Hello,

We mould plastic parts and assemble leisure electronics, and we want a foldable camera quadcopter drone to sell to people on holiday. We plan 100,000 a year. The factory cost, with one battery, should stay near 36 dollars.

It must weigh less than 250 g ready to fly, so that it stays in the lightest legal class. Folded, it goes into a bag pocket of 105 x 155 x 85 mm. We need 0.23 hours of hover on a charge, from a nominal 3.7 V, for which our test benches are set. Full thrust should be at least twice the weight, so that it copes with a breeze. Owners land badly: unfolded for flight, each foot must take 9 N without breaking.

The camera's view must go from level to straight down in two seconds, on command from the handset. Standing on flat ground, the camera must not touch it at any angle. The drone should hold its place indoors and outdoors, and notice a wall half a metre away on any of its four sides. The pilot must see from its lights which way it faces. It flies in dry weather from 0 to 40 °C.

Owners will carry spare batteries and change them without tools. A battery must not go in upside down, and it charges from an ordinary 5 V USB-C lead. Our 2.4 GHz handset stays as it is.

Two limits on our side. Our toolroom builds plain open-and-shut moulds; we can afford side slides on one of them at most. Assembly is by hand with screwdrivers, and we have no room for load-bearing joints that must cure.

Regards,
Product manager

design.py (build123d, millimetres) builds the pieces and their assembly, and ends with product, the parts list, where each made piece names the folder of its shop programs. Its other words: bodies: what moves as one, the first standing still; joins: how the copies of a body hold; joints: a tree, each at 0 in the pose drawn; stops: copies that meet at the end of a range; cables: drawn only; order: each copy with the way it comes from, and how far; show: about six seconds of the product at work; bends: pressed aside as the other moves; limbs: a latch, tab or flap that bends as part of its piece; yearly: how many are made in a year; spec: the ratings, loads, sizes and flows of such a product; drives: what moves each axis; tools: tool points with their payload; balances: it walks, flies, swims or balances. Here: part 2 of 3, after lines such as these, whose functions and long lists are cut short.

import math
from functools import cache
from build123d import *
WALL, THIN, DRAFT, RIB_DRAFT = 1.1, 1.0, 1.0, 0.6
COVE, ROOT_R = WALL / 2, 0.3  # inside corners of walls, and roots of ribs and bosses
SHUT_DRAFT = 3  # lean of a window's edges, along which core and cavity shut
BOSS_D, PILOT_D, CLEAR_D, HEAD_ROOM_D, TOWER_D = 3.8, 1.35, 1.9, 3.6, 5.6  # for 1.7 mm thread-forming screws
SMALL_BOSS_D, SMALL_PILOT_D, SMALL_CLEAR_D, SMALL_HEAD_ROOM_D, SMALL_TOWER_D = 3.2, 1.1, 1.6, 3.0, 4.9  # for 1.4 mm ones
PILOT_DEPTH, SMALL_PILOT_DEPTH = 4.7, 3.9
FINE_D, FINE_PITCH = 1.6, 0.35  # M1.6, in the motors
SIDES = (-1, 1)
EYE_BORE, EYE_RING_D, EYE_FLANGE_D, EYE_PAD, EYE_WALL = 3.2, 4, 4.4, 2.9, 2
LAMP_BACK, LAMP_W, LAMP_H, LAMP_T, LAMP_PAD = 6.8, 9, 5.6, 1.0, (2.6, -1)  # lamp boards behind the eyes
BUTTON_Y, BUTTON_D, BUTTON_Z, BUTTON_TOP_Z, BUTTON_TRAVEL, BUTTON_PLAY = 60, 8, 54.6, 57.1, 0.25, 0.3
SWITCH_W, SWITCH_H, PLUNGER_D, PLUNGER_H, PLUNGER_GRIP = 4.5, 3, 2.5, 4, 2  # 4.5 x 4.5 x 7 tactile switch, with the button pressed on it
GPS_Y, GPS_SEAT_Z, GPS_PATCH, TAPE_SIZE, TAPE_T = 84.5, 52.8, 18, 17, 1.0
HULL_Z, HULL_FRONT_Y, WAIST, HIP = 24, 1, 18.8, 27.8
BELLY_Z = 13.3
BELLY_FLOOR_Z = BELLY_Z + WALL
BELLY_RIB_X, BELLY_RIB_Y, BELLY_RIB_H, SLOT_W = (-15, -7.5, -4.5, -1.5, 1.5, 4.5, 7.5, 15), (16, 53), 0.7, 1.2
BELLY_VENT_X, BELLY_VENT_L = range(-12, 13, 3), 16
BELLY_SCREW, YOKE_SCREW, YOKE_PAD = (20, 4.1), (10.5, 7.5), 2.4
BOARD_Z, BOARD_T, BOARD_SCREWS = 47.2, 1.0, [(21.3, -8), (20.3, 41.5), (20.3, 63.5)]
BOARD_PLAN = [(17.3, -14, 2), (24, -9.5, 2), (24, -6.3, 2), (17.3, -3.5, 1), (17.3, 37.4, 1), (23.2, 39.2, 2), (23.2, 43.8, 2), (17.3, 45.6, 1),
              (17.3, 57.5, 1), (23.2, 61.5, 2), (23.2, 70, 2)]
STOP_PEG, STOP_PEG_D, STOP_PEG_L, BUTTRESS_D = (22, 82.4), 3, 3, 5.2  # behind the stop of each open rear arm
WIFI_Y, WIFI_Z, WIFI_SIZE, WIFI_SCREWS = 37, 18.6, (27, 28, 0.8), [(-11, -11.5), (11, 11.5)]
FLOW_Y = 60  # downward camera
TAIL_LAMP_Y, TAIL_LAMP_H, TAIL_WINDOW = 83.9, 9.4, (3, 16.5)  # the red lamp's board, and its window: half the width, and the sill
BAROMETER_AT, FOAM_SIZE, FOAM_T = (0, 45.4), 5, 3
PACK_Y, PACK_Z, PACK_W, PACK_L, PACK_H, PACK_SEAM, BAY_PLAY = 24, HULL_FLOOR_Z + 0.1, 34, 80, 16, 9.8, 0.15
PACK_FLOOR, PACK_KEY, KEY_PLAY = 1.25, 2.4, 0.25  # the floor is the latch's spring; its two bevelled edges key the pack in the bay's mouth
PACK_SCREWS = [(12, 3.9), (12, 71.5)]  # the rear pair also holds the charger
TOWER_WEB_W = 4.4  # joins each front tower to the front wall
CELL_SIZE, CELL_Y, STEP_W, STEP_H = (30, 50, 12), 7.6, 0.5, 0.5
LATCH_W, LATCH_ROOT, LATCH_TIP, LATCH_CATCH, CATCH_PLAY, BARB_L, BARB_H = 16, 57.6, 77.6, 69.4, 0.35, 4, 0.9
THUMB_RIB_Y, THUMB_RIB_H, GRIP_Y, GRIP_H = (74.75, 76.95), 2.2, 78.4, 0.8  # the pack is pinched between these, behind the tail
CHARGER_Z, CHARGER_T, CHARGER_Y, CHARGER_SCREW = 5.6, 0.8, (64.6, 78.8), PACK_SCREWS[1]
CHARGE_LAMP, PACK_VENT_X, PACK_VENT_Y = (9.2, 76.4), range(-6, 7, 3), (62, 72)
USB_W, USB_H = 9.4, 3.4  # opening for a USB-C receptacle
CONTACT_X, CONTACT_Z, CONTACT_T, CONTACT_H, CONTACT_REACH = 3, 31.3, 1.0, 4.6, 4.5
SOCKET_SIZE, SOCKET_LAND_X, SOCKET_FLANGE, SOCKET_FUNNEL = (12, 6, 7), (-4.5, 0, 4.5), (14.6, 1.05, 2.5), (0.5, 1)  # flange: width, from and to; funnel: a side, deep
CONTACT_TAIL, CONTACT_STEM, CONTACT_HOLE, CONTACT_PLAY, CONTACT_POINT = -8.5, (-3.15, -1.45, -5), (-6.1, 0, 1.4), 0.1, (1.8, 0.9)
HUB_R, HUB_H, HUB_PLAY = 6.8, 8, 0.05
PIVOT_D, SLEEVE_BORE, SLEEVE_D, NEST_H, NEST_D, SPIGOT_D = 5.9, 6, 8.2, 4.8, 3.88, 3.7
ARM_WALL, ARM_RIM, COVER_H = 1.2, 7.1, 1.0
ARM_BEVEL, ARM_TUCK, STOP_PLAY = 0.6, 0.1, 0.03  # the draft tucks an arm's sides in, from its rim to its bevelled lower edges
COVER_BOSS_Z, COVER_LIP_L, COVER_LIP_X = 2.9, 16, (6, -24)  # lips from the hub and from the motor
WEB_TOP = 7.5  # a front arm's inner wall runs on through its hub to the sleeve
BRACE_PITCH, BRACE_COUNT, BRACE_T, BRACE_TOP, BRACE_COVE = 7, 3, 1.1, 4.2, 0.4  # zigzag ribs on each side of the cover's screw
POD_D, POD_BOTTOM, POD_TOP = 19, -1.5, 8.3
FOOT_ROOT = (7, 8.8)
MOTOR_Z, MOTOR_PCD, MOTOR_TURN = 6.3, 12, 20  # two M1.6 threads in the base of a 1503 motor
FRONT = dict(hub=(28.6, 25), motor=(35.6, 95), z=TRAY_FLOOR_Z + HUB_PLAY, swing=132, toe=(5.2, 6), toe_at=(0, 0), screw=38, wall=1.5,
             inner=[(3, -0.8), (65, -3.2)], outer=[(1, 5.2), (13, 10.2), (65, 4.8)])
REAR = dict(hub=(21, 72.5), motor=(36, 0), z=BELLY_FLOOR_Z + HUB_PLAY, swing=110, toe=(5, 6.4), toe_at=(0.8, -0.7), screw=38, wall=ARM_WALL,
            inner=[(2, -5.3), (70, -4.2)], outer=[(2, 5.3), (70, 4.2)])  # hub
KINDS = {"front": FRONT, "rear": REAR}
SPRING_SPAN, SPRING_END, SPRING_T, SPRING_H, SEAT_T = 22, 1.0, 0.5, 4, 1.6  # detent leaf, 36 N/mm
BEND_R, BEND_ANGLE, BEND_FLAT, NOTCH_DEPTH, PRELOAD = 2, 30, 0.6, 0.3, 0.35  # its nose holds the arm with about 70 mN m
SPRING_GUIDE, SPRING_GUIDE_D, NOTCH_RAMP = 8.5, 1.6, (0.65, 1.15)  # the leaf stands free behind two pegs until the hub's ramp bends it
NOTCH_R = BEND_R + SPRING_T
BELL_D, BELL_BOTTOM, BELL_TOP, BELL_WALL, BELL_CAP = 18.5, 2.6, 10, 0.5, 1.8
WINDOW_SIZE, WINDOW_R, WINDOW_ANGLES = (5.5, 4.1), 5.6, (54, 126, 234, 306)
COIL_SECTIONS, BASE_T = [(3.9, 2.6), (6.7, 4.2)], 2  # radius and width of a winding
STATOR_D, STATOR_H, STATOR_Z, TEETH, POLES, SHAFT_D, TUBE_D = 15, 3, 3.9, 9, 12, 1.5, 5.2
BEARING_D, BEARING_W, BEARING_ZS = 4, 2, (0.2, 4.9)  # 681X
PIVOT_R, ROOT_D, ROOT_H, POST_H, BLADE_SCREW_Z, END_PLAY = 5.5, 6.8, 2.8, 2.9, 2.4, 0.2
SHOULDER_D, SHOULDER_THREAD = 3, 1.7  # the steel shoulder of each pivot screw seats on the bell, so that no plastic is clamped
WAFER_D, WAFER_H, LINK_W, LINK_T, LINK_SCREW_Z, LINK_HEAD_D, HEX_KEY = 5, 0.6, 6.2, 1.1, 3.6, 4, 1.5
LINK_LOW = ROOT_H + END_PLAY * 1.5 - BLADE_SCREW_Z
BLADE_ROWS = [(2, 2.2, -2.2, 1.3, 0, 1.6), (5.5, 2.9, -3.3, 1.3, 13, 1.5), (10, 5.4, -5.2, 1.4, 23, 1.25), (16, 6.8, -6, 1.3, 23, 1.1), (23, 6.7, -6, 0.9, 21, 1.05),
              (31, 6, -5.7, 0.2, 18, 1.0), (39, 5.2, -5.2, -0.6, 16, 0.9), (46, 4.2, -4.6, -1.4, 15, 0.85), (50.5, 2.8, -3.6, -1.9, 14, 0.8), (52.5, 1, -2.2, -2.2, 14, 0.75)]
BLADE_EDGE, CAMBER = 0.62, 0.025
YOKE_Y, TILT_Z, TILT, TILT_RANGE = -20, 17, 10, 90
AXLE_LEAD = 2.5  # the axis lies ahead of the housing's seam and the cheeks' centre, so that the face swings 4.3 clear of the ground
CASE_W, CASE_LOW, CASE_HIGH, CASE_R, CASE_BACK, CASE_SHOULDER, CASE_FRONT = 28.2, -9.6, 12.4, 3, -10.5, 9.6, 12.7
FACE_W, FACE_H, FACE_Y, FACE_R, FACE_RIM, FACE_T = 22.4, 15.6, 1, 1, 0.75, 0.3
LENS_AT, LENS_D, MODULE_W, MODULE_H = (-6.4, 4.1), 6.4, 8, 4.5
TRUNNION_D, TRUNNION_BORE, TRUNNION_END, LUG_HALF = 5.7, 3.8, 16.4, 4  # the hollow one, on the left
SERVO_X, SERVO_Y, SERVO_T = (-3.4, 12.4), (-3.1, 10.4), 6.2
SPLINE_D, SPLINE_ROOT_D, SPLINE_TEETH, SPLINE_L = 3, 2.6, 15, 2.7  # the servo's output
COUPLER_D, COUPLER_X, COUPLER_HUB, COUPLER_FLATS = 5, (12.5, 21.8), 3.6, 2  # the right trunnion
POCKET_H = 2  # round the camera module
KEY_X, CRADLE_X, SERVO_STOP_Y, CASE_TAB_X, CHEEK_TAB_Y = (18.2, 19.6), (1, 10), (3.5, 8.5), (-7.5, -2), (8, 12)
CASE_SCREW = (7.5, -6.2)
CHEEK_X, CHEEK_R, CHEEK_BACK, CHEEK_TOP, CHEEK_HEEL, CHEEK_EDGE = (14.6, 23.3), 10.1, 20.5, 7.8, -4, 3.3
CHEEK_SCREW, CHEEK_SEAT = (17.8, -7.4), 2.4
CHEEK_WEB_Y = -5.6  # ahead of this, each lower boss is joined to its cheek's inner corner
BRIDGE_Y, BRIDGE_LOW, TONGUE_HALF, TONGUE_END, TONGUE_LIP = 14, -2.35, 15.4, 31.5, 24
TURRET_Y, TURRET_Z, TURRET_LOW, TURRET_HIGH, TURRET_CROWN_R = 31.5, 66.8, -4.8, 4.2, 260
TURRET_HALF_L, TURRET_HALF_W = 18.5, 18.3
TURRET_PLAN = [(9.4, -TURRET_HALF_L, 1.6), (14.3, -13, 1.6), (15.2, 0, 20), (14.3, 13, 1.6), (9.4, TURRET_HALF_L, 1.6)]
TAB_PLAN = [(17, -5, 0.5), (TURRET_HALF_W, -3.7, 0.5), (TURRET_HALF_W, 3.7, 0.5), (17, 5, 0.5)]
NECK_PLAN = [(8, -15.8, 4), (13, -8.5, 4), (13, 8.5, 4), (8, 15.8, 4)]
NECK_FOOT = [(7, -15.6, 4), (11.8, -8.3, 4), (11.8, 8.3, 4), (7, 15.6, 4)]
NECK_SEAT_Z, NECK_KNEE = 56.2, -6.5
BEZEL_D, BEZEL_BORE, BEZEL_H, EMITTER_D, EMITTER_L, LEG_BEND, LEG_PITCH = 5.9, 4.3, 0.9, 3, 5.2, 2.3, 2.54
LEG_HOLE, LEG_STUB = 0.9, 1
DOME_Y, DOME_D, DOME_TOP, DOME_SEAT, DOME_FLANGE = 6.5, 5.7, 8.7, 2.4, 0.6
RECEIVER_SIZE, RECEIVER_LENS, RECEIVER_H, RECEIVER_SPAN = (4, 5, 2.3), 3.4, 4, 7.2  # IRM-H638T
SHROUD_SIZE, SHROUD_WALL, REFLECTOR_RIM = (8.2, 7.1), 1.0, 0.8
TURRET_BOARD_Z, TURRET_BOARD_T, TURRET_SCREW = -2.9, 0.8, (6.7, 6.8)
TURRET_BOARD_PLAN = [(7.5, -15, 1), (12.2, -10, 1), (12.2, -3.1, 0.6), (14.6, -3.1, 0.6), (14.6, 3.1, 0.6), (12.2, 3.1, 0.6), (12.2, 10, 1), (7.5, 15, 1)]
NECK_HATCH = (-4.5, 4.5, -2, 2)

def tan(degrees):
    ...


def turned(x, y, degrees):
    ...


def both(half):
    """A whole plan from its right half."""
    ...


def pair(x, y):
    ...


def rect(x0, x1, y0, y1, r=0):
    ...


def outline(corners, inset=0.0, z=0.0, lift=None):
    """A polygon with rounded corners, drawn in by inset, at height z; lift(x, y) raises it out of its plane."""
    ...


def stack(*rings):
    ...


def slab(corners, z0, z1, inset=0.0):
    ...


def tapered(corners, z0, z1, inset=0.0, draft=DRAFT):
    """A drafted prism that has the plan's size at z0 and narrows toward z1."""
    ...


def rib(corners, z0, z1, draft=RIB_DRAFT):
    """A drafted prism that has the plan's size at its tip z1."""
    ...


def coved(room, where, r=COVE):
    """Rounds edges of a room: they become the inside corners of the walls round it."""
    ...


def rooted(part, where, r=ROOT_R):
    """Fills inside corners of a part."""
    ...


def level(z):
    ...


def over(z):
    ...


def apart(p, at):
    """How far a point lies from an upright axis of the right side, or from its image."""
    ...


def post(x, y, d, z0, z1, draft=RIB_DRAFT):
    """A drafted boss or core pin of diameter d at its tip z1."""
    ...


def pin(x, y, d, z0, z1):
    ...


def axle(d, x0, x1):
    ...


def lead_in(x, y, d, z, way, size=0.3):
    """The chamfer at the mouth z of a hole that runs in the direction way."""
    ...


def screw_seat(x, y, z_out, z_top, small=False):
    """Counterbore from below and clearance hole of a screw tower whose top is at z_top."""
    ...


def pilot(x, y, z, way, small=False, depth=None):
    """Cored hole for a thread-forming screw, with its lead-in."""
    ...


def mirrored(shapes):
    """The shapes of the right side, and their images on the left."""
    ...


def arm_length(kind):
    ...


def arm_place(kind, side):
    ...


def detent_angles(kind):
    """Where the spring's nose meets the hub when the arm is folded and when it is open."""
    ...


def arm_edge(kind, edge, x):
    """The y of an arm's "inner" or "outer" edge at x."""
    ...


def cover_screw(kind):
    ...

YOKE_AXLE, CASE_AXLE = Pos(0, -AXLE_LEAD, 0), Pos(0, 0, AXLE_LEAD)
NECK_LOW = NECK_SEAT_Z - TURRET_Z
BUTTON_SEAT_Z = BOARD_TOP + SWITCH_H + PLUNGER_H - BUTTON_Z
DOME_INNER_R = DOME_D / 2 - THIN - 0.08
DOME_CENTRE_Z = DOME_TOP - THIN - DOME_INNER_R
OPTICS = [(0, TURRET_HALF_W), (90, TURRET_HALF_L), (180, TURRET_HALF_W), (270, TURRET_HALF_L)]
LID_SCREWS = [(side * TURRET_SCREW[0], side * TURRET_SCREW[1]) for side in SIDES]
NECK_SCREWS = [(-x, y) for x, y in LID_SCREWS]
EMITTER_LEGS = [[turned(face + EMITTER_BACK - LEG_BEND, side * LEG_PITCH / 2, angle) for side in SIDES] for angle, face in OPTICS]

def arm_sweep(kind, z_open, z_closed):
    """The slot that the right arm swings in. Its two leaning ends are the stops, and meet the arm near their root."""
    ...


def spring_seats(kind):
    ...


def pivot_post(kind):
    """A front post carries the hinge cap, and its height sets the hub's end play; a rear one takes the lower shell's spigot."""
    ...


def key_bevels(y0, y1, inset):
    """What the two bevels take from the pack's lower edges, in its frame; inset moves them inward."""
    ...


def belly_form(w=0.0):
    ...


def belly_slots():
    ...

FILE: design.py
def buttress():
    """Backs the wall's end, which stops the open rear arm; the lower shell's peg stands in it."""
    (x, y), low, heading = STOP_PEG, BELLY_FLOOR_Z - 0.3, arm_place("rear", 1).orientation.Z + REAR["swing"]
    web = Location((x, y), heading) * rib(rect(0, BUTTRESS_D, -BUTTRESS_D / 2 - 0.2, 0), low, HULL_Z)
    return ((post(x, y, BUTTRESS_D, low, HULL_Z) + web) & belly_form(0.3)) - arm_sweep("rear", HULL_Z + 2, BELLY_FLOOR_Z)


@cache
def make_belly_cover():
    low, (hx, hy) = BELLY_FLOOR_Z - 0.3, REAR["hub"]
    wifi = [(x, WIFI_Y + y) for x, y in WIFI_SCREWS]
    half = MODULE_W / 2 + 0.1
    with BuildPart() as cover:
        add(belly_form())
        add([belly_form(WALL), *belly_slots()], mode=Mode.SUBTRACT)
        add(mirrored([pivot_post("rear"), *[part & belly_form(0.3) for part in (*spring_seats("rear"), post(*BELLY_SCREW, TOWER_D, low, HULL_Z))]]))
        add(mirrored([buttress()]))
        # slotted posts for the red lamp's board, which the hull closes from above
        jaw = rib(rect(LAMP_W / 2 - 0.6, LAMP_W / 2 + 1.15, TAIL_LAMP_Y - LAMP_T - 1, TAIL_LAMP_Y + 1.2), low, HULL_Z - 1)
        add(mirrored([jaw - slab(rect(0, LAMP_W / 2 + 0.15, TAIL_LAMP_Y - LAMP_T - 0.05, TAIL_LAMP_Y + 0.05), BELLY_FLOOR_Z, HULL_Z)]))
        add(mirrored([post(*STOP_PEG, STOP_PEG_D - 0.1, HULL_Z + 0.1, BELLY_FLOOR_Z), lead_in(*STOP_PEG, STOP_PEG_D + 0.1, HULL_Z, -1, 0.2)]), mode=Mode.SUBTRACT)
        add([post(x, y, SMALL_BOSS_D, low, WIFI_Z) for x, y in wifi])
        add(slab(rect(-half - THIN, half + THIN, FLOW_Y - half - THIN, FLOW_Y + half + THIN, 0.8), low, BELLY_FLOOR_Z + 2.5) - slab(rect(-half, half, FLOW_Y - half, FLOW_Y + half), BELLY_FLOOR_Z, HULL_Z))
        add([tapered(rect(x - SLOT_W / 2, x + SLOT_W / 2, *BELLY_RIB_Y, 0.55), BELLY_Z + 0.2, BELLY_Z - BELLY_RIB_H, draft=5) for x in BELLY_RIB_X])
        add([slab(rect(x - SLOT_W / 2, x + SLOT_W / 2, WIFI_Y - BELLY_VENT_L / 2, WIFI_Y + BELLY_VENT_L / 2, 0.5), BELLY_Z - 1, BELLY_FLOOR_Z + 1) for x in BELLY_VENT_X], mode=Mode.SUBTRACT)
        add([pin(0, FLOW_Y, LENS_D, BELLY_Z - 1, BELLY_FLOOR_Z + 1), lead_in(0, FLOW_Y, LENS_D, BELLY_Z, 1, 0.4)], mode=Mode.SUBTRACT)
        add([screw_seat(x, y, BELLY_Z, REAR["z"] + NEST_H) for x, y in pair(hx, hy)], mode=Mode.SUBTRACT)
        add([screw_seat(x, y, BELLY_Z, HULL_Z) for x, y in pair(*BELLY_SCREW)], mode=Mode.SUBTRACT)
        add([pilot(x, y, WIFI_Z, -1, small=True) for x, y in wifi], mode=Mode.SUBTRACT)
    return cover.part


def make_nose_eye():
    with BuildPart() as eye:
        with BuildSketch(Plane.XZ):
            with BuildLine():
                r, back = EYE_BORE / 2 - 0.1, -EYE_PAD
                Polyline((0, back - THIN), (EYE_FLANGE_D / 2, back - THIN), (EYE_FLANGE_D / 2, back), (r, back), (r, -0.9), (r - 0.3, -0.6))
                TangentArc((0, 0.2), (r - 0.3, -0.6), tangent=(1, 0))
                Line((0, 0.2), (0, back - THIN))
            make_face()
        revolve(axis=Axis.Z)
    return eye.part


def make_power_button():
    top = BUTTON_TOP_Z - BUTTON_Z
    with BuildPart() as button:
        add(post(0, 0, BUTTON_D, -0.2, top))
        fillet(button.edges().sort_by(Axis.Z)[-1], 0.6)
        add(pin(0, 0, BUTTON_D + 2.4, -WALL, 0))
        add(post(0, 0, BUTTON_D - 1.8, -WALL - 0.1, top - WALL), mode=Mode.SUBTRACT)
        mouth, bore = BUTTON_SEAT_Z - PLUNGER_GRIP, PLUNGER_D - 0.04
        add(post(0, 0, PLUNGER_D + 1.8, top - WALL + 0.2, mouth))
        add([pin(0, 0, bore, mouth - 1, BUTTON_SEAT_Z), lead_in(0, 0, bore, mouth, 1, 0.2)], mode=Mode.SUBTRACT)
    return button.part


def make_detent_spring():
    """A steel leaf with a nose in its middle, drawn as it is when free: the hub presses it back by PRELOAD."""
    end, t = SPRING_SPAN / 2 + SPRING_END, SPRING_T
    knee, apex = turned(BEND_R * tan(BEND_ANGLE / 2) + BEND_FLAT + NOTCH_R * tan(BEND_ANGLE), 0, BEND_ANGLE)
    side = [(0, knee, BEND_R), (0, end, 0), (-t, end, 0), (-t, knee - t * tan(BEND_ANGLE / 2), NOTCH_R)]
    with BuildPart() as spring:
        with BuildSketch():
            add(Face(outline([(apex, 0, NOTCH_R), *side, (apex - t / math.cos(math.radians(BEND_ANGLE)), 0, BEND_R), *[(x, -y, r) for x, y, r in reversed(side)]])))
        extrude(amount=SPRING_H, dir=(0, 0, 1))
        fillet([e for e in spring.edges().filter_by(Axis.X) if abs(e.center().Y) > end - 0.1], t)
    return spring.part


# ---- Arms
def beam_plan(kind):
    arm = KINDS[kind]
    return [(x, y, 8 * (0 < k < len(arm["outer"]) - 1)) for k, (x, y) in enumerate(arm["outer"])][::-1] + [(x, y, 0) for x, y in arm["inner"]]


def foot(kind, w=0.0):
    x, bottom = arm_length(kind), -KINDS[kind]["z"]
    plan = lambda size, dx=0, dy=0: rect(x + dx - size[0] / 2, x + dx + size[0] / 2, dy - size[1] / 2, dy + size[1] / 2, 1.7)
    toe = plan(KINDS[kind]["toe"], *KINDS[kind]["toe_at"])
    sole = [outline(toe, w, bottom + w)] if w else [outline(toe, 0.5, bottom), outline(toe, 0, bottom + 0.5)]
    return stack(*sole, outline(plan(FOOT_ROOT), w, POD_BOTTOM + 0.5 + 1.3 * w))


def motor_towers(kind):
    return [(arm_length(kind) + x, y) for x, y in (turned(MOTOR_PCD / 2, 0, MOTOR_TURN + a) for a in (0, 180))]


def barrel(x, y, d, z0, z1, draft=DRAFT):
    """Of diameter d at the arm's parting, and drafted both ways from it; with a negative draft it cuts a notch."""
    low, high = (post(x, y, d - 2 * abs(z - ARM_RIM) * tan(draft), ARM_RIM, z, draft) for z in (z0, z1))
    return low + high


@cache
def arm_room(kind, w):
    """Channel, hub, pod and foot from inside, w within the skin."""
    x, top, side = arm_length(kind), POD_TOP + 1, w * KINDS[kind]["wall"] / ARM_WALL
    with BuildPart() as room:
        add(stack(outline(beam_plan(kind), side + 0.1, w), outline(beam_plan(kind), side - 0.05, top)))
        add(post(0, 0, 2 * (HUB_R - w) - 0.25, top, w, DRAFT))
        add(post(x, 0, POD_D - 2 * w - 0.3, top, POD_BOTTOM + w, DRAFT))
        add(foot(kind, w))
    return room.part


def hub_web():
    """Carries a front arm's bending from its inner wall into the sleeve, on the side that the leads leave free."""
    y = arm_edge("front", "inner", HUB_R - ARM_WALL) - ARM_TUCK
    return rib(rect(SLEEVE_BORE / 2, HUB_R - ARM_WALL / 2, y, y + FRONT["wall"]), ARM_WALL - 0.3, WEB_TOP)


def braced_room(kind):
    """The arm's room with its corners rounded, less ribs that zigzag from wall to wall, so that the open channel doesn't twist."""
    (sx, sy), inset, room = cover_screw(kind), KINDS[kind]["wall"] - 0.2, arm_room(kind, ARM_WALL)
    knots = [(x, sy if not k else arm_edge(kind, "outer", x) - inset if k % 2 else arm_edge(kind, "inner", x) + inset)
             for k in range(-BRACE_COUNT, BRACE_COUNT + 1) for x in [sx + k * BRACE_PITCH]]
    ribs = [Location(a, math.degrees(math.atan2(b[1] - a[1], b[0] - a[0]))) * rib(rect(-0.5 * (a[0] != sx), math.dist(a, b) + 0.5 * (b[0] != sx), -BRACE_T / 2, BRACE_T / 2), ARM_WALL - 0.3, BRACE_TOP)
            for a, b in zip(knots, knots[1:])]
    with BuildPart() as braced:
        add(coved(room - ribs, lambda p: ARM_WALL + 0.5 < p.Z < BRACE_TOP - 0.5 and 1 < abs(p.X - sx) < BRACE_COUNT * BRACE_PITCH + 2, BRACE_COVE + 0.05))
        for z, r in ((ARM_WALL, BRACE_COVE), (POD_BOTTOM + ARM_WALL, ARM_WALL / 2), (ARM_WALL - KINDS[kind]["z"], BRACE_COVE)):
            add(coved(braced.part, level(z), r), mode=Mode.REPLACE)
        add(post(sx, sy, SMALL_BOSS_D + 0.7, HUB_H, COVER_BOSS_Z - 0.5) & room)
    return braced.part


@cache
def make_arm(kind):
    x, (sx, sy) = arm_length(kind), cover_screw(kind)
    with BuildPart() as arm:
        add(barrel(x, 0, POD_D, POD_BOTTOM, POD_TOP))
        fillet(arm.edges().sort_by(Axis.Z)[0], 0.7)
        add(stack(*[outline(beam_plan(kind), inset, z) for inset, z in ((ARM_TUCK + ARM_BEVEL, 0), (ARM_TUCK, ARM_BEVEL), (0, ARM_RIM))]))
        add([barrel(0, 0, 2 * HUB_R, 0, HUB_H), foot(kind)])
        add(rooted(arm.part, level(POD_BOTTOM), COVE), mode=Mode.REPLACE)  # the foot's root
        add(braced_room(kind), mode=Mode.SUBTRACT)
        # sleeve, motor towers and the cover's tower
        add(post(0, 0, SLEEVE_D, 0.5, HUB_H))
        if kind == "front":
            add(hub_web())
        add(rooted(arm.part, lambda p: apart(p, (0, 0)) < SLEEVE_D / 2 + 0.2), mode=Mode.REPLACE)
        add([post(tx, ty, TOWER_D, POD_BOTTOM + 0.8, MOTOR_Z) for tx, ty in motor_towers(kind)])
        add(post(sx, sy, SMALL_TOWER_D, 0.7, COVER_BOSS_Z))
        add([post(0, 0, SLEEVE_BORE - 2 * HUB_H * tan(RIB_DRAFT), -0.1, HUB_H + 0.1), lead_in(0, 0, SLEEVE_BORE, 0, 1)], mode=Mode.SUBTRACT)
        add([screw_seat(tx, ty, POD_BOTTOM, MOTOR_Z) for tx, ty in motor_towers(kind)] + [screw_seat(sx, sy, 0, COVER_BOSS_Z, small=True)], mode=Mode.SUBTRACT)
        for x, y in (turned(HUB_R - NOTCH_DEPTH + NOTCH_R, 0, a) for a in detent_angles(kind)):  # the detent's two notches
            wide, high = NOTCH_RAMP
            add([barrel(x, y, 2 * NOTCH_R, -1, HUB_H + 1, -DRAFT), Pos(x, y, -0.05) * Solid.make_cone(NOTCH_R + wide + 0.1, NOTCH_R, high + 0.2)], mode=Mode.SUBTRACT)
        bore = 2 * (HUB_R - ARM_WALL) - 0.05  # the rim that the leads pass over is bevelled
        add(lead_in(0, 0, bore, HUB_H, -1, 0.35) - pin(0, 0, SLEEVE_D + 1, 0, HUB_H + 1), mode=Mode.SUBTRACT)
    return arm.part


@cache
def make_cover(kind):
    x, (sx, sy), plan = arm_length(kind), cover_screw(kind), beam_plan(kind)
    top, inner = ARM_RIM + COVER_H, KINDS[kind]["wall"] + 0.1
    with BuildPart() as cover:
        add(stack(*[outline(plan, inset, z) for inset, z in ((0, ARM_RIM), (0.15, ARM_RIM + 0.45), (0.9, top))]))
        lip = slab(plan, ARM_RIM - 0.9, ARM_RIM + 0.2, inner) - slab(plan, 0, top, inner + 0.9)
        add([lip & slab(rect(x0, x0 + COVER_LIP_L, -20, 20), 0, top) for x0 in (COVER_LIP_X[0], x + COVER_LIP_X[1])])
        add([pin(0, 0, 2 * HUB_R + 0.2, 0, top + 1), pin(x, 0, POD_D + 0.2, 0, top + 1)], mode=Mode.SUBTRACT)
        add(post(sx, sy, SMALL_BOSS_D, top - 0.5, COVER_BOSS_Z))
        add(pilot(sx, sy, COVER_BOSS_Z, 1, small=True), mode=Mode.SUBTRACT)
    return cover.part


def other_hand(shape):
    with BuildPart() as image:
        add(shape)
        mirror(about=Plane.XZ, mode=Mode.REPLACE)
    return image.part


def make_front_left_arm():
    return make_arm("front")


def make_front_right_arm():
    return other_hand(make_arm("front"))


def make_rear_left_arm():
    return other_hand(make_arm("rear"))


def make_rear_right_arm():
    return make_arm("rear")


def make_front_left_cover():
    return make_cover("front")


def make_front_right_cover():
    return other_hand(make_cover("front"))


def make_rear_left_cover():
    return other_hand(make_cover("rear"))


def make_rear_right_cover():
    return make_cover("rear")


# ---- Propellers
def blade_line(row, y):
    """Height of a blade's camber line at y."""
    _, lead, trail, height, pitch, _ = row
    u = min(max((y - trail) / (lead - trail), 0), 1)
    return height + y * tan(pitch) + CAMBER * (lead - trail) * 4 * u * (1 - u) * (pitch > 0)


def blade_section(row):
    x, lead, trail, _, _, thick = row
    faces = []
    for way in (1, -1):
        us = [k / 6 for k in range(7)]
        faces.append([Vector(x, y := trail + u * (lead - trail), blade_line(row, y) + way * (BLADE_EDGE + (thick - BLADE_EDGE) * 6.75 * u * u * (1 - u)) / 2) for u in us])
    top, under = faces
    return Wire([Edge.make_spline(top), Edge.make_line(top[-1], under[-1]), Edge.make_spline(under[::-1]), Edge.make_line(under[0], top[0])])


@cache
def make_blade_a():
    with BuildPart() as blade:
        add(pin(0, 0, ROOT_D, 0, ROOT_H))
        fillet(blade.edges().sort_by(Axis.Z)[-1], 0.35)
        add(Solid.make_loft([blade_section(row) for row in BLADE_ROWS]))
        add([pin(0, 0, SHOULDER_D + 0.2, -1, ROOT_H), pin(0, 0, WAFER_D + 0.2, BLADE_SCREW_Z - END_PLAY, ROOT_H + 1), lead_in(0, 0, SHOULDER_D + 0.2, 0, 1, 0.2)], mode=Mode.SUBTRACT)
    return blade.part


def make_blade_b():
    return other_hand(make_blade_a())


def make_blade_post():
    with BuildPart() as spacer:
        add(pin(0, 0, ROOT_D, 0, POST_H))
        fillet(spacer.edges().sort_by(Axis.Z)[-1], 0.3)
        add([pin(0, 0, SHOULDER_D + 0.1, -1, POST_H + 1), lead_in(0, 0, SHOULDER_D + 0.1, POST_H, -1)], mode=Mode.SUBTRACT)
    return spacer.part


def make_blade_link():
    with BuildPart() as link:
        with BuildSketch(Plane.XY.offset(LINK_LOW)):
            SlotCenterToCenter(2 * PIVOT_R, LINK_W)
        extrude(amount=LINK_T)
        fillet(link.edges().group_by(Axis.Z)[-1], 0.35)
        add([pin(x, 0, WAFER_D - 0.1, 0, LINK_LOW) for x, _ in pair(PIVOT_R, 0)])
        add([pin(x, 0, SHOULDER_D + 0.1, -1, 3) + pin(x, 0, LINK_HEAD_D + 0.2, LINK_SCREW_Z - BLADE_SCREW_Z, 3) for x, _ in pair(PIVOT_R, 0)], mode=Mode.SUBTRACT)
        add(pin(0, 0, 2.4, -1, 3), mode=Mode.SUBTRACT)
    return link.part


def make_shoulder_screw(head_d, shoulder):
    with BuildPart() as screw:
        add(pin(0, 0, head_d, 0, WAFER_H))
        fillet(screw.edges().sort_by(Axis.Z)[-1], 0.25)
        add([pin(0, 0, SHOULDER_D, -shoulder, 0), pin(0, 0, FINE_D, -shoulder - SHOULDER_THREAD, -shoulder)])
        with BuildSketch(Plane.XY.offset(WAFER_H)):
            RegularPolygon(HEX_KEY / 2, 6, major_radius=False)
        extrude(amount=-HEX_KEY, mode=Mode.SUBTRACT)
    return screw.part

# ---- Motor, bought whole: outrunner 1503
def make_motor_base():
    with BuildPart() as base:
        add([pin(0, 0, STATOR_D, 0, BASE_T), pin(0, 0, TUBE_D, BASE_T, STATOR_Z + STATOR_H)])
        add([pin(0, 0, BEARING_D - 0.8, 0, BELL_TOP), pin(0, 0, BEARING_D, -1, BEARING_ZS[0] + BEARING_W), pin(0, 0, BEARING_D, BEARING_ZS[1], BELL_TOP)], mode=Mode.SUBTRACT)
        add([pin(x, 0, FINE_D, -1, 3) for x, _ in pair(MOTOR_PCD / 2, 0)], mode=Mode.SUBTRACT)
    return base.part


def make_motor_stator():
    with BuildPart() as stator:
        with BuildSketch(Plane.XY.offset(STATOR_Z)):
            Circle(STATOR_D / 2)
            Circle(STATOR_D / 2 - 0.7, mode=Mode.SUBTRACT)
            with PolarLocations(STATOR_D / 2, TEETH, 180 / TEETH):
                Rectangle(2, 1.2, mode=Mode.SUBTRACT)
            with PolarLocations(5, TEETH):
                Rectangle(4.2, 1.3)
            Circle(TUBE_D / 2 + 1)
            Circle(TUBE_D / 2, mode=Mode.SUBTRACT)
        extrude(amount=STATOR_H)
        for k in range(TEETH):
            for r, width in COIL_SECTIONS:
                with BuildSketch(Plane.YZ.rotated((0, 0, 360 * k / TEETH)).offset(r)):
                    with Locations((0, STATOR_Z + STATOR_H / 2)):
                        RectangleRounded(width, STATOR_H + 2, 1.1)
            loft(ruled=True)
    return stator.part


def make_motor_bearing():
    with BuildPart() as bearing:
        add(pin(0, 0, BEARING_D, 0, BEARING_W))
        add(pin(0, 0, SHAFT_D + 0.04, -1, BEARING_W + 1), mode=Mode.SUBTRACT)
    return bearing.part


def make_motor_bell():
    with BuildPart() as bell:
        add(pin(0, 0, BELL_D, BELL_BOTTOM, BELL_TOP))
        fillet(bell.edges().sort_by(Axis.Z)[-1], 0.7)
        add(pin(0, 0, BELL_D - 2 * BELL_WALL, 0, BELL_TOP - 0.7), mode=Mode.SUBTRACT)
        add([pin(x, 0, 3, BELL_TOP - BELL_CAP, BELL_TOP) for x, _ in pair(PIVOT_R, 0)])
        for angle in WINDOW_ANGLES:
            with BuildSketch(Plane.XY.offset(BELL_TOP).rotated((0, 0, angle))):
                with Locations((WINDOW_R, 0)):
                    SlotOverall(*WINDOW_SIZE, rotation=90)
            extrude(amount=-BELL_CAP, mode=Mode.SUBTRACT)
        add([pin(x, 0, FINE_D, BELL_TOP - BELL_CAP, BELL_TOP) for x, _ in pair(PIVOT_R, 0)], mode=Mode.SUBTRACT)
        add([post(0, 0, 2.8, BELL_TOP, BELL_TOP + 0.6, 45), pin(0, 0, 2.4, BEARING_ZS[1] + BEARING_W + 0.05, BELL_TOP)])
        add([pin(0, 0, SHAFT_D, -0.8, BELL_TOP + 0.9), pin(0, 0, 2.8, -0.2, BEARING_ZS[0] - 0.05)])  # shaft and its clip
    return bell.part


def make_motor_magnets():
    r = BELL_D / 2 - BELL_WALL
    with BuildPart() as magnets:
        with BuildSketch(Plane.XY.offset(STATOR_Z - 0.5)):
            Circle(r)
            Circle(STATOR_D / 2 + 0.25, mode=Mode.SUBTRACT)
            with PolarLocations(r - 1, POLES):
                Rectangle(1.6, 0.6, mode=Mode.SUBTRACT)
        extrude(amount=STATOR_H + 1)
    return magnets.part


# ---- Camera and yoke
CASE_PLAN = rect(-CASE_W / 2, CASE_W / 2, CASE_LOW, CASE_HIGH, CASE_R)
FACE_PLAN = rect(-FACE_W / 2, FACE_W / 2, FACE_Y - FACE_H / 2, FACE_Y + FACE_H / 2, FACE_R)
FACE_Z = CASE_FRONT - FACE_T - 0.1


@cache
def case_form(way, w=0.0):
    """The front (+1) or back (-1) half of the camera's housing, or the room w inside it."""
    start = outline(CASE_PLAN, w, -way * bool(w))
    if way > 0:
        return stack(start, outline(CASE_PLAN, w + 0.17, CASE_SHOULDER - 0.4 * w), outline(FACE_PLAN, 0.25 * w - FACE_RIM, FACE_Z - w if w else CASE_FRONT))
    end = stack(start, outline(CASE_PLAN, w + 0.18, CASE_BACK + w))
    return end.fillet(2.4 - w, end.edges().group_by(Axis.Z)[0])


def case_lugs(play=0.0):
    """Beside the cheeks the seam steps forward to the tilt axis."""
    return tapered(rect(-CASE_W, CASE_W, -LUG_HALF - play, LUG_HALF + play), -0.5, AXLE_LEAD, draft=5)


def case_bores():
    return [CASE_AXLE * axle(TRUNNION_BORE, -30, -CASE_W / 2 + 2), CASE_AXLE * axle(COUPLER_D + 0.2, CASE_W / 2 - 2, 30)]


def case_half(way):
    floor = (FACE_Z - WALL + 0.3) if way > 0 else (CASE_BACK + WALL - 0.3)
    with BuildPart() as half:
        add(case_form(way))
        add(coved(case_form(way, WALL), over(AXLE_LEAD), COVE * (way > 0)), mode=Mode.SUBTRACT)
        if way > 0:
            add(case_lugs(0.05), mode=Mode.SUBTRACT)
        else:
            add(mirrored([slab(rect(CASE_W / 2 - WALL, CASE_W / 2, -9, 9), 0, 9) & case_lugs()]))
        add(CASE_AXLE * (axle(TRUNNION_D, -TRUNNION_END, WALL / 2 - CASE_W / 2) & slab(rect(-30, 30, -30, 30), 0, way * 10)))
        add(case_bores(), mode=Mode.SUBTRACT)
        for x in CRADLE_X:  # cradle of the servo
            cradle = rib(rect(x - 0.55, x + 0.55, SERVO_Y[0] - 1.25 * (x == CRADLE_X[0]), CASE_HIGH), floor, way * 0.1) & case_form(way, WALL / 2)
            add(cradle - CASE_AXLE * slab(rect(0, 20, SERVO_Y[0] - 0.1, SERVO_Y[1] + 0.1), -SERVO_T / 2 - 0.05, SERVO_T / 2 + 0.05))
    return half.part


def module_pocket():
    """A wall under the camera module and two ribs over it keep its horizon level."""
    (x, y), half, floor = LENS_AT, MODULE_W / 2 + 0.03, FACE_Z - WALL
    ribs = [rect(-CASE_W / 2, x + half, y - half - THIN - 0.35, y - half), *[rect(x + dx - THIN / 2, x + dx + THIN / 2, y + half, CASE_HIGH) for dx, _ in pair(half - 1.4, 0)]]
    mouth = stack(*[outline(rect(x - 9, x + 9, y - half - flare, y + half + flare), 0, z) for flare, z in ((-0.1, floor - POCKET_H + 0.6), (0.4, floor - POCKET_H - 0.1))])
    return [(slab(plan, floor - POCKET_H, floor + 0.3) & case_form(1, WALL / 2)) - mouth for plan in ribs]


@cache
def make_camera_front():
    with BuildPart() as front:
        add([case_half(1), *module_pocket()])
        r = SMALL_BOSS_D / 2
        add([rib(rect(x - r, x + r, CASE_LOW - r, y + r, r - 0.05), FACE_Z - WALL + 0.3, 0) & case_form(1, WALL / 2) for x, y in pair(*CASE_SCREW)])
        add([pilot(x, y, 0, 1, small=True, depth=6) for x, y in pair(*CASE_SCREW)], mode=Mode.SUBTRACT)
        add([slab(FACE_PLAN, FACE_Z, CASE_FRONT + 1, -0.1), pin(*LENS_AT, LENS_D, FACE_Z - WALL - 0.1, CASE_FRONT)], mode=Mode.SUBTRACT)
    return front.part


@cache
def make_camera_back():
    floor = CASE_BACK + WALL - 0.3
    with BuildPart() as back:
        add(case_half(-1))
        add([post(x, y, SMALL_TOWER_D, floor - 0.3, 0) & case_form(-1, 0.3) for x, y in pair(*CASE_SCREW)])
        add([rib(rect(x, x + 1.05, *SERVO_STOP_Y), floor, FACE_Z - WALL - MODULE_H - 0.1) for x in (SERVO_X[0] - 1.2, -10)])  # stops behind the camera module; one also stops the servo
        for x, y, way in zip(CASE_TAB_X, (CASE_HIGH - WALL - 0.1, CASE_LOW + WALL + 0.1), SIDES):  # locating tabs
            add([slab(rect(x - 1.5, x + 1.5, y, y + way * WALL), 0, WALL), rib(rect(x - 1.5, x + 1.5, y - way * 0.6, y + way * WALL), floor, 0) & case_form(-1, WALL / 2)])
        add([screw_seat(x, y, CASE_BACK, 0, small=True) for x, y in pair(*CASE_SCREW)], mode=Mode.SUBTRACT)
    return back.part


def make_faceplate():
    with BuildPart() as plate:
        with BuildSketch():
            with Locations((0, FACE_Y)):
                RectangleRounded(FACE_W, FACE_H, FACE_R)
            with Locations(LENS_AT):
                Circle(LENS_D / 2, mode=Mode.SUBTRACT)
        extrude(amount=FACE_T)
    return plate.part


def make_camera_module():
    half = MODULE_W / 2
    with BuildPart() as module:
        add([slab(rect(-half, half, -half, half, 0.8), -MODULE_H, 0), pin(0, 0, LENS_D - 0.2, 0, WALL + 0.1)])
        add(post(0, 0, 2, WALL + 0.11, WALL - 0.6, 65), mode=Mode.SUBTRACT)
    return module.part


def make_servo_case():
    with BuildPart() as case:
        add(slab(rect(*SERVO_X, *SERVO_Y, 0.4), -SERVO_T / 2, SERVO_T / 2))
        add(axle(SPLINE_D + 0.06, SERVO_X[1] - 3, SERVO_X[1] + 1), mode=Mode.SUBTRACT)
    return case.part


def spline(z0, z1):
    return slab([(*turned((SPLINE_D if k % 4 < 2 else SPLINE_ROOT_D) / 2, 0, 90 * k / SPLINE_TEETH), 0) for k in range(4 * SPLINE_TEETH)], z0, z1)


def make_servo_output():
    """Along z from the face of the servo's case."""
    with BuildPart() as output:
        add([pin(0, 0, SPLINE_D, -2.95, 0), spline(0, SPLINE_L)])
    return output.part


def make_tilt_coupler():
    """Pushed onto the servo's spline. The housing turns on its hub, and its blade stands in the right cheek's key."""
    length = COUPLER_X[1] - COUPLER_X[0]
    with BuildPart() as coupler:
        add(pin(0, 0, COUPLER_D, 0, COUPLER_HUB))
        add(tapered(rect(-COUPLER_FLATS / 2, COUPLER_FLATS / 2, -COUPLER_D / 2 + 0.3, COUPLER_D / 2 - 0.3, 0.3), COUPLER_HUB, length, draft=RIB_DRAFT))
        chamfer(coupler.edges().group_by(Axis.Z)[-1], 0.2)
        add([spline(-1, SERVO_X[1] + SPLINE_L - COUPLER_X[0]), lead_in(0, 0, SPLINE_ROOT_D, 0, 1)], mode=Mode.SUBTRACT)
    return coupler.part


def cheek(way, w):
    """The upper (+1) or lower (-1) half of the right cheek, or the room w inside it."""
    r, back = CHEEK_R - w, CHEEK_BACK + 1
    rise = (CHEEK_TOP if way > 0 else -CHEEK_HEEL) - w
    touch = math.degrees(math.atan2(rise, back) + math.acos(r / math.hypot(back, rise)))
    with BuildPart() as half:
        with BuildSketch(Plane.YZ.offset(CHEEK_X[0] - 1)):
            with BuildLine():
                tx, tz = turned(r, 0, touch)
                ThreePointArc((-r, 0), (-r * math.sqrt(0.5), way * r * math.sqrt(0.5)), (tx, way * tz))
                Polyline((tx, way * tz), (back, way * rise), (back, 0), (-r, 0))
            make_face()
        extrude(amount=CHEEK_X[1] - CHEEK_X[0] + 2)
        add(tapered(rect(*CHEEK_X, -CHEEK_R - 3, CHEEK_BACK), -way * 0.01, way * (CHEEK_R + 1), w), mode=Mode.INTERSECT)
        rim = [e for e in half.edges() if abs(e.center().Z) > 0.5 and e.center().Y < CHEEK_BACK - 3]
        fillet([e for e in rim if e.center().X > CHEEK_X[1] - w - 1], CHEEK_EDGE - w)
        if not w:
            fillet([e for e in half.edges() if abs(e.center().Z) > 0.5 and e.center().Y < CHEEK_BACK - 3 and e.center().X < CHEEK_X[0] + 0.5], 0.8)
    return half.part


@cache
def yoke_form(way, w=0.0, cove=0.0):
    far, end = (HULL_Z - TILT_Z, TONGUE_END) if way > 0 else (BRIDGE_LOW, TONGUE_LIP)
    with BuildPart() as form:
        add(mirrored([coved(cheek(way, w), lambda p: abs(p.Z) > 0.5, cove)]))
        add(coved(tapered(rect(-TONGUE_HALF, TONGUE_HALF, BRIDGE_Y, end, 1.5), 0, far - way * w, w), level(far - way * w), min(cove, ROOT_R)))
        add(tapered(rect(-CHEEK_X[0] - 3 - w, CHEEK_X[0] + 3 + w, BRIDGE_Y + 0.1, CHEEK_BACK - 0.1), 0, far - way * (w + 0.1), w))
    return form.part


def trunnion_bores():
    return [YOKE_AXLE * axle(TRUNNION_D + 0.2, -TRUNNION_END - 0.3, 0), YOKE_AXLE * axle(COUPLER_D + 0.1, 0, TRUNNION_END + 0.3)]


def tongue_notch():
    return tapered(rect(-7, 7, TONGUE_END - 3, TONGUE_END + 2), -1, HULL_Z - TILT_Z - WALL, draft=SHUT_DRAFT)


def yoke_half(way):
    with BuildPart() as half:
        add(yoke_form(way))
        add(yoke_form(way, WALL, COVE * (way > 0)), mode=Mode.SUBTRACT)
        add([post(x, y, TOWER_D if way > 0 else BOSS_D + 0.4, way * CHEEK_R, 0) & yoke_form(way, 0.3) for x, y in pair(*CHEEK_SCREW)])
        # the key that holds the coupler's blade, in the right cheek
        add(rib(rect(*KEY_X, CHEEK_SCREW[1] + 1, 1), way * CHEEK_R, 0) & yoke_form(way, WALL / 2))
        slot = rect(KEY_X[0] - 1, KEY_X[1] + 1, -COUPLER_FLATS / 2, COUPLER_FLATS / 2)
        add([YOKE_AXLE * stack(*[outline(slot, -flare, way * z) for flare, z in ((0.35, -0.1), (0, 0.4), (0, COUPLER_D / 2))]), *trunnion_bores()], mode=Mode.SUBTRACT)
    return half.part


def cheek_counterbores():
    return [post(x, y, HEAD_ROOM_D - 0.1, CHEEK_R + 1, CHEEK_SEAT) for x, y in pair(*CHEEK_SCREW)]


@cache
def make_upper_yoke():
    top = HULL_Z - TILT_Z
    with BuildPart() as yoke:
        add(yoke_half(1))
        add([*cheek_counterbores(), *[pin(x, y, CLEAR_D, -1, CHEEK_SEAT + 0.2) for x, y in pair(*CHEEK_SCREW)]], mode=Mode.SUBTRACT)
        x, y = YOKE_SCREW[0], YOKE_SCREW[1] - YOKE_Y
        add(mirrored([rib(rect(x - 2.2, TONGUE_HALF - WALL / 2, y - 2.2, TONGUE_END - WALL / 2, 1), top - WALL / 2, top - YOKE_PAD)]))  # pads under the screws
        add(mirrored([pin(x, y, CLEAR_D, top - YOKE_PAD - 1, top + 1)]), mode=Mode.SUBTRACT)
        add(tongue_notch(), mode=Mode.SUBTRACT)  # way for the leads
    return yoke.part


@cache
def make_lower_yoke():
    with BuildPart() as yoke:
        add(yoke_half(-1))
        add(mirrored([rib(rect(CHEEK_X[0], CHEEK_SCREW[0], -CHEEK_R, CHEEK_WEB_Y), -CHEEK_R, 0) & yoke_form(-1, WALL / 2)]))
        add([pilot(x, y, 0, -1, depth=4.2) for x, y in pair(*CHEEK_SCREW)], mode=Mode.SUBTRACT)
        outer = CHEEK_X[1] - WALL - 0.1
        tab = slab(rect(outer - THIN, outer, *CHEEK_TAB_Y), 0, 1) + (rib(rect(outer - THIN, outer + 0.6, *CHEEK_TAB_Y), -CHEEK_R, 0) & yoke_form(-1, WALL / 2))
        add(mirrored([tab]))  # locating tabs
    return yoke.part


# ---- Obstacle turret
def turret_crown(down):
    return Solid.make_sphere(TURRET_CROWN_R - down, Plane((0, 0, TURRET_HIGH - TURRET_CROWN_R), x_dir=(0, 0, -1), z_dir=(1, 0, 0)))


@cache
def turret_form(way, w=0.0):
    """The lid (+1) or the base with its neck (-1), or the room w inside it."""
    with BuildPart() as form:
        for plan, more in ((TURRET_PLAN, 0), (TAB_PLAN, 0.05)):
            plan = both(plan) if w < 0.7 or not more else rect(-TURRET_HALF_W, TURRET_HALF_W, TAB_PLAN[0][1] + 0.3, TAB_PLAN[-1][1] - 0.3, 2)
            if way > 0 and not w:
                add(stack(outline(plan, 0, 0), outline(plan, 0.06, 3.1 + more), outline(plan, 0.7, TURRET_HIGH + 0.1)))
            else:
                add(tapered(plan, -way * bool(w), TURRET_HIGH if way > 0 else TURRET_LOW + w, w))
        if way > 0:
            add(turret_crown(w), mode=Mode.INTERSECT)
        else:
            rings = ((NECK_PLAN, -0.07, TURRET_LOW + 2), (NECK_PLAN, 0, NECK_KNEE), (NECK_FOOT, -0.3 * w, NECK_LOW + w))
            add(stack(*[outline(both(plan), inset + 0.95 * w, z) for plan, inset, z in rings]))
    return form.part


def optic_bores():
    return [Rot(0, 0, angle) * (axle(BEZEL_BORE, face - 0.25, face + BEZEL_H + 0.3) + axle(EMITTER_D + 0.2, face - 2, face)) for angle, face in OPTICS]


def turret_half(way):
    with BuildPart() as half:
        add(turret_form(way) if way > 0 else rooted(turret_form(way), level(TURRET_LOW), COVE))
        for angle, face in OPTICS:
            bezel = axle(BEZEL_D, face - 0.6, face + BEZEL_H)
            add(Rot(0, 0, angle) * (bezel.fillet(0.3, [bezel.edges().sort_by(Axis.X)[-1]]) & slab(rect(0, 30, -9, 9), 0, way * 9)))
        room = turret_form(way, WALL)
        add(room if way > 0 else coved(coved(room, level(NECK_LOW + WALL)), level(TURRET_LOW + WALL)), mode=Mode.SUBTRACT)
        add(optic_bores(), mode=Mode.SUBTRACT)
    return half.part


@cache
def make_turret_base():
    low = NECK_LOW + WALL - 0.3
    with BuildPart() as base:
        add(turret_half(-1))
        add([post(x, y, TOWER_D, low, TURRET_BOARD_Z) for x, y in LID_SCREWS] + [post(x, y, BOSS_D, low, NECK_LOW + PILOT_DEPTH + THIN) for x, y in NECK_SCREWS])
        add([screw_seat(x, y, NECK_LOW, TURRET_BOARD_Z) for x, y in LID_SCREWS] + [pilot(x, y, NECK_LOW, 1) for x, y in NECK_SCREWS], mode=Mode.SUBTRACT)
        add(slab(rect(*NECK_HATCH, 1), NECK_LOW - 1, NECK_LOW + 2), mode=Mode.SUBTRACT)
    return base.part


@cache
def make_turret_lid():
    board_top, roof = TURRET_BOARD_Z + TURRET_BOARD_T, TURRET_HIGH - WALL + 0.3
    with BuildPart() as lid:
        add(turret_half(1))
        add([post(x, y, BOSS_D, roof, board_top) for x, y in LID_SCREWS])
        # a shroud keeps the emitters' stray light from the receiver
        x, y = SHROUD_SIZE[0] / 2, SHROUD_SIZE[1] / 2
        add(Pos(0, DOME_Y) * rib(rect(-x - SHROUD_WALL, x + SHROUD_WALL, -y - SHROUD_WALL, y + SHROUD_WALL, 2), roof, board_top + 0.6))
        add(Pos(0, DOME_Y) * tapered(rect(-x, x, -y, y, 2 - SHROUD_WALL), board_top, DOME_SEAT, draft=RIB_DRAFT), mode=Mode.SUBTRACT)
        add([pilot(x, y, board_top, 1, depth=5) for x, y in LID_SCREWS] + [pin(0, DOME_Y, DOME_D + 0.2, 0, DOME_TOP)], mode=Mode.SUBTRACT)
    return lid.part


def make_dome():
    r, centre, inner = DOME_D / 2, DOME_CENTRE_Z - DOME_SEAT, DOME_INNER_R
    with BuildPart() as dome:
        with BuildSketch(Plane.XZ):
            with BuildLine():
                Polyline((inner + THIN, centre), (r, 0), (r + DOME_FLANGE, 0), (r + DOME_FLANGE, -THIN), (r - THIN, -THIN), (inner, centre))
                RadiusArc((inner, centre), (0, centre + inner), -inner)
                Line((0, centre + inner), (0, centre + inner + THIN))
                RadiusArc((0, centre + inner + THIN), (inner + THIN, centre), inner + THIN)
            make_face()
        revolve(axis=Axis.Z)
        add(mirrored([rib(rect(2.6, 3.9, -0.6, 0.6), -0.5, TURRET_BOARD_Z + TURRET_BOARD_T - DOME_SEAT + 0.05)]))  # legs that stand on the board, between the receiver's leads
    return dome.part


def make_reflector():
    """A mirror cone in the tip of the dome: it turns echoes from all sides down onto the receiver. The gate's vestige stands free on its flat back."""
    r = DOME_INNER_R - 0.03
    rim = (math.sqrt(r ** 2 - REFLECTOR_RIM ** 2), REFLECTOR_RIM)
    with BuildPart() as cone:
        with BuildSketch(Plane.XZ):
            with BuildLine():
                Polyline(rim, (0, REFLECTOR_RIM), (0, 0.2 - r), (0.2, 0.2 - r), (r, 0))
                RadiusArc((r, 0), rim, -r)
            make_face()
        revolve(axis=Axis.Z)
    return cone.part


def make_emitter():
    """A 3 mm infrared diode along x from the back of its flange, its legs bent down through the board."""
    with BuildPart() as diode:
        add(axle(EMITTER_D, 0, EMITTER_L))
        fillet(diode.edges().sort_by(Axis.X)[-1], EMITTER_D / 2 - 0.05)
        add(axle(3.8, 0, 1))
        for y in (-LEG_PITCH / 2, LEG_PITCH / 2):
            add([slab(rect(-LEG_BEND, 0.2, y - 0.25, y + 0.25), -0.25, 0.25), slab(rect(-LEG_BEND - 0.25, -LEG_BEND + 0.25, y - 0.25, y + 0.25), TURRET_BOARD_Z - LEG_STUB, 0.25)])
    return diode.part


def make_receiver():
    w, l, h = RECEIVER_SIZE
    with BuildPart() as eye:
        add(pin(0, 0, RECEIVER_LENS, 0, RECEIVER_H))
        fillet(eye.edges().sort_by(Axis.Z)[-1], RECEIVER_LENS / 2 - 0.1)
        add(slab(rect(-w / 2, w / 2, -l / 2, l / 2, 0.3), 0, h))
        add([slab(rect(-RECEIVER_SPAN / 2, RECEIVER_SPAN / 2, y - 0.25, y + 0.25), 0, 0.3) for y, _ in pair(LEG_PITCH / 2, 0)])
    return eye.part


# ---- Battery
PACK_PLAN = rect(-PACK_W / 2, PACK_W / 2, 0, PACK_L, 2)
PACK_TOWERS = [(x, y, z) for at, z in zip(PACK_SCREWS, (CHARGER_Z + CHARGER_T, CHARGER_Z)) for x, y in pair(*at)]


@cache
def pack_form(way, w=0.0):
    """The lid (+1) or the tray (-1), or the room w inside it."""
    half = tapered(PACK_PLAN, PACK_SEAM - way * bool(w), PACK_H - w if way > 0 else w * PACK_FLOOR / THIN, w, RIB_DRAFT)
    half = half if w else half.chamfer(0.5, None, half.edges().group_by(Axis.Z)[-(way > 0)])
    return half if way > 0 else half - key_bevels(-1, PACK_L + 1, w * math.sqrt(2))


def pack_notches():
    half = SOCKET_SIZE[0] / 2 + 0.05
    return [rib(rect(-half, half, -2, THIN + 0.5), PACK_SEAM + 2, PACK_SEAM - SOCKET_SIZE[2], SHUT_DRAFT),
            rib(rect(-USB_W / 2, USB_W / 2, PACK_L - THIN - 0.5, PACK_L + 2), PACK_SEAM + 2, PACK_SEAM - USB_H - 0.1, SHUT_DRAFT)]


def pack_step(play):
    """The seam is stepped: the lid's tongue lies in a rebate of the tray."""
    return slab(PACK_PLAN, PACK_SEAM - STEP_H + play, PACK_SEAM + 0.1, STEP_W + play) - slab(PACK_PLAN, 0, PACK_H, THIN + 0.1 * (not play))


@cache
def make_battery_tray():
    half = LATCH_W / 2
    with BuildPart() as tray:
        add(pack_form(-1))
        add([coved(pack_form(-1, THIN), lambda p: p.Z < PACK_SEAM / 2), *pack_notches(), pack_step(0)], mode=Mode.SUBTRACT)
        add(rib(rect(-half, half, SOCKET_SIZE[1] + 0.22, CELL_Y - 0.25), THIN - 0.3, PACK_SEAM))  # takes the socket's thrust and guards the cell
        add([post(x, y, TOWER_D, THIN - 0.3, z) & pack_form(-1, 0.3) for x, y, z in PACK_TOWERS])
        add([rib(rect(x - TOWER_WEB_W / 2, x + TOWER_WEB_W / 2, THIN / 2, y), THIN - 0.3, CHARGER_Z + CHARGER_T) for x, y in pair(*PACK_SCREWS[0])])
        add([screw_seat(x, y, 0, z) for x, y, z in PACK_TOWERS], mode=Mode.SUBTRACT)
        add([slab(rect(x - 0.5, x + 0.5, 0.6, SOCKET_SIZE[1] + THIN / 2), THIN - 0.3, PACK_SEAM - SOCKET_SIZE[2]) for x in SOCKET_LAND_X])  # lands for the socket
        add(slab(rect(-half - 1, half + 1, LATCH_ROOT, LATCH_TIP + 1), -1, PACK_FLOOR + COVE) - slab(rect(-half, half, LATCH_ROOT - 1, LATCH_TIP, 0.5), -2, THIN + 2), mode=Mode.SUBTRACT)
        with BuildSketch(Plane.YZ):  # the latch's barb
            Polygon((LATCH_CATCH - BARB_L, 0), (LATCH_CATCH - 1, -BARB_H), (LATCH_CATCH, -BARB_H), (LATCH_CATCH, 0), align=None)
        extrude(amount=half - 0.6, both=True)
        add([tapered(rect(-half + 0.6, half - 0.6, y - 0.58, y + 0.58, 0.4), 0.1, -THUMB_RIB_H) for y in THUMB_RIB_Y])
    return tray.part


@cache
def make_battery_lid():
    with BuildPart() as lid:
        add(pack_form(1))
        add(coved(pack_form(1, THIN), level(PACK_H - THIN)), mode=Mode.SUBTRACT)
        add(pack_step(0.1) - pack_notches())
        add([post(x, y, BOSS_D, PACK_H - THIN + 0.3, CHARGER_Z + CHARGER_T) for x, y, _ in PACK_TOWERS])
        add([pilot(x, y, CHARGER_Z + CHARGER_T, 1, depth=6) for x, y, _ in PACK_TOWERS], mode=Mode.SUBTRACT)
        add(rib(rect(-THIN / 2, THIN / 2, THIN / 2, SOCKET_SIZE[1]), PACK_H - THIN + 0.3, PACK_SEAM))  # keeps the socket on its lands
        add(tapered(rect(-LATCH_W / 2, LATCH_W / 2, GRIP_Y - SLOT_W / 2, GRIP_Y + SLOT_W / 2, 0.5), PACK_H - 0.2, PACK_H + GRIP_H, draft=5))
        add([slab(rect(x - SLOT_W / 2, x + SLOT_W / 2, *PACK_VENT_Y, 0.5), PACK_H - 2, PACK_H + 1) for x in PACK_VENT_X], mode=Mode.SUBTRACT)  # over the charger
        add(pin(*CHARGE_LAMP, 1.5, PACK_H - 2, PACK_H + 1), mode=Mode.SUBTRACT)
    return lid.part


def make_cell():
    w, l, h = CELL_SIZE
    with BuildPart() as cell:
        add(slab(rect(-w / 2, w / 2, 0, l), 0, h))
        fillet(cell.edges().filter_by(Axis.Y), 2)
    return cell.part


def make_battery_socket():
    """Its flange stands behind the pack's front wall and takes the pull of unplugging."""
    (w, l, h), (flange, *flange_y), (flare, deep) = SOCKET_SIZE, SOCKET_FLANGE, SOCKET_FUNNEL
    with BuildPart() as socket:
        add([slab(rect(-w / 2, w / 2, 0, l, 0.3), 0, h), slab(rect(-flange / 2, flange / 2, *flange_y), 0, h - STEP_H)])
        slot = rect(-CONTACT_T / 2, CONTACT_T / 2, -CONTACT_H / 2 - 0.2, CONTACT_H / 2 + 0.2)
        way = stack(*[outline(slot, -more, z) for more, z in ((flare, -0.1), (flare, 0), (0, deep), (0, CONTACT_REACH + 0.4))])
        add([Location((x, 0, CONTACT_Z - PACK_Z - PACK_SEAM + h), (-90, 0, 0)) * way for x, _ in pair(CONTACT_X, 0)], mode=Mode.SUBTRACT)
    return socket.part


CONTACT_TIP = [(CONTACT_REACH - CONTACT_POINT[0], CONTACT_H / 2, 1), (CONTACT_REACH, CONTACT_H / 2 - CONTACT_POINT[1], 1)]
CONTACT_PLAN = [*[(x, -y, r) for x, y, r in CONTACT_TIP], *CONTACT_TIP[::-1], (CONTACT_TAIL, CONTACT_H / 2, 1), (CONTACT_TAIL, -CONTACT_H / 2, 1),
                (CONTACT_STEM[0], -CONTACT_H / 2, 0), (CONTACT_STEM[0], CONTACT_STEM[2], 0.5), (CONTACT_STEM[1], CONTACT_STEM[2], 0.5), (CONTACT_STEM[1], -CONTACT_H / 2, 0)]


def make_battery_contact():
    with BuildPart() as contact:
        add(slab(CONTACT_PLAN, 0, CONTACT_T))
        add(pin(*CONTACT_HOLE, -1, 2), mode=Mode.SUBTRACT)
    return contact.part


# ---- Boards, modules and pads
BOARD_HOLES = [at for x, y in BOARD_SCREWS for at in pair(x, y)]
CHARGER_PLAN = rect(-14.4, 14.4, *CHARGER_Y, 1)
LAMP_PLAN = rect(-LAMP_W / 2, LAMP_W / 2, -LAMP_H / 2, LAMP_H / 2, 0.5)


def bare_board(plan, thickness, holes=(), d=CLEAR_D):
    with BuildPart() as board:
        with BuildSketch():
            add(Face(outline(plan)))
            if holes:
                with Locations(*holes):
                    Circle(d / 2, mode=Mode.SUBTRACT)
        extrude(amount=thickness, dir=(0, 0, 1))
    return board.part


def make_main_board():
    return bare_board(both(BOARD_PLAN), BOARD_T, BOARD_HOLES)


def make_turret_board():
    with BuildPart() as board:
        add(bare_board(both(TURRET_BOARD_PLAN), TURRET_BOARD_T, LID_SCREWS))
        add([pin(x, y, LEG_HOLE, -1, 2) for legs in EMITTER_LEGS for x, y in legs], mode=Mode.SUBTRACT)
    return board.part


def make_charger_board():
    return bare_board(CHARGER_PLAN, CHARGER_T, pair(*CHARGER_SCREW))


def make_lamp_board():
    return bare_board(LAMP_PLAN, LAMP_T)


def make_tail_lamp_board():
    return bare_board(rect(-LAMP_W / 2, LAMP_W / 2, 0, TAIL_LAMP_H, 0.5), LAMP_T)


def make_wifi_module():
    w, l, t = WIFI_SIZE
    with BuildPart() as module:
        add(bare_board(rect(-w / 2, w / 2, -l / 2, l / 2, 1), t, WIFI_SCREWS, SMALL_CLEAR_D))
        add([slab(rect(-8, 8, -7, 7, 0.5), t, t + 2), slab(rect(-7, 0, -l / 2, -l / 2 + 4), t, t + 2), slab(rect(2, 9, -l / 2, -l / 2 + 4), t, t + 2.9), slab(rect(-4, 4, l / 2 - 4, l / 2), t, t + 2)])
    return module.part


def make_satellite_module():
    half = GPS_PATCH / 2
    with BuildPart() as module:
        add([slab(rect(-half, half, -half, half, 2), -4, 0), slab(rect(-half - 1, half + 1, -half - 1, half + 1, 1), -4.8, -4)])
        add(slab(rect(-7, 7, -7, 7, 0.5), -6.6, -4.8))
    return module.part


def pad_plan(size):
    return rect(-size / 2, size / 2, -size / 2, size / 2, 1)


def make_pad(size, thickness):
    with BuildPart() as pad:
        with BuildSketch():
            add(Face(outline(pad_plan(size))))
        extrude(amount=thickness, dir=(0, 0, 1))
    return pad.part


def make_module_tape():
    return make_pad(TAPE_SIZE, TAPE_T)


def make_barometer_foam():
    return make_pad(FOAM_SIZE, FOAM_T)
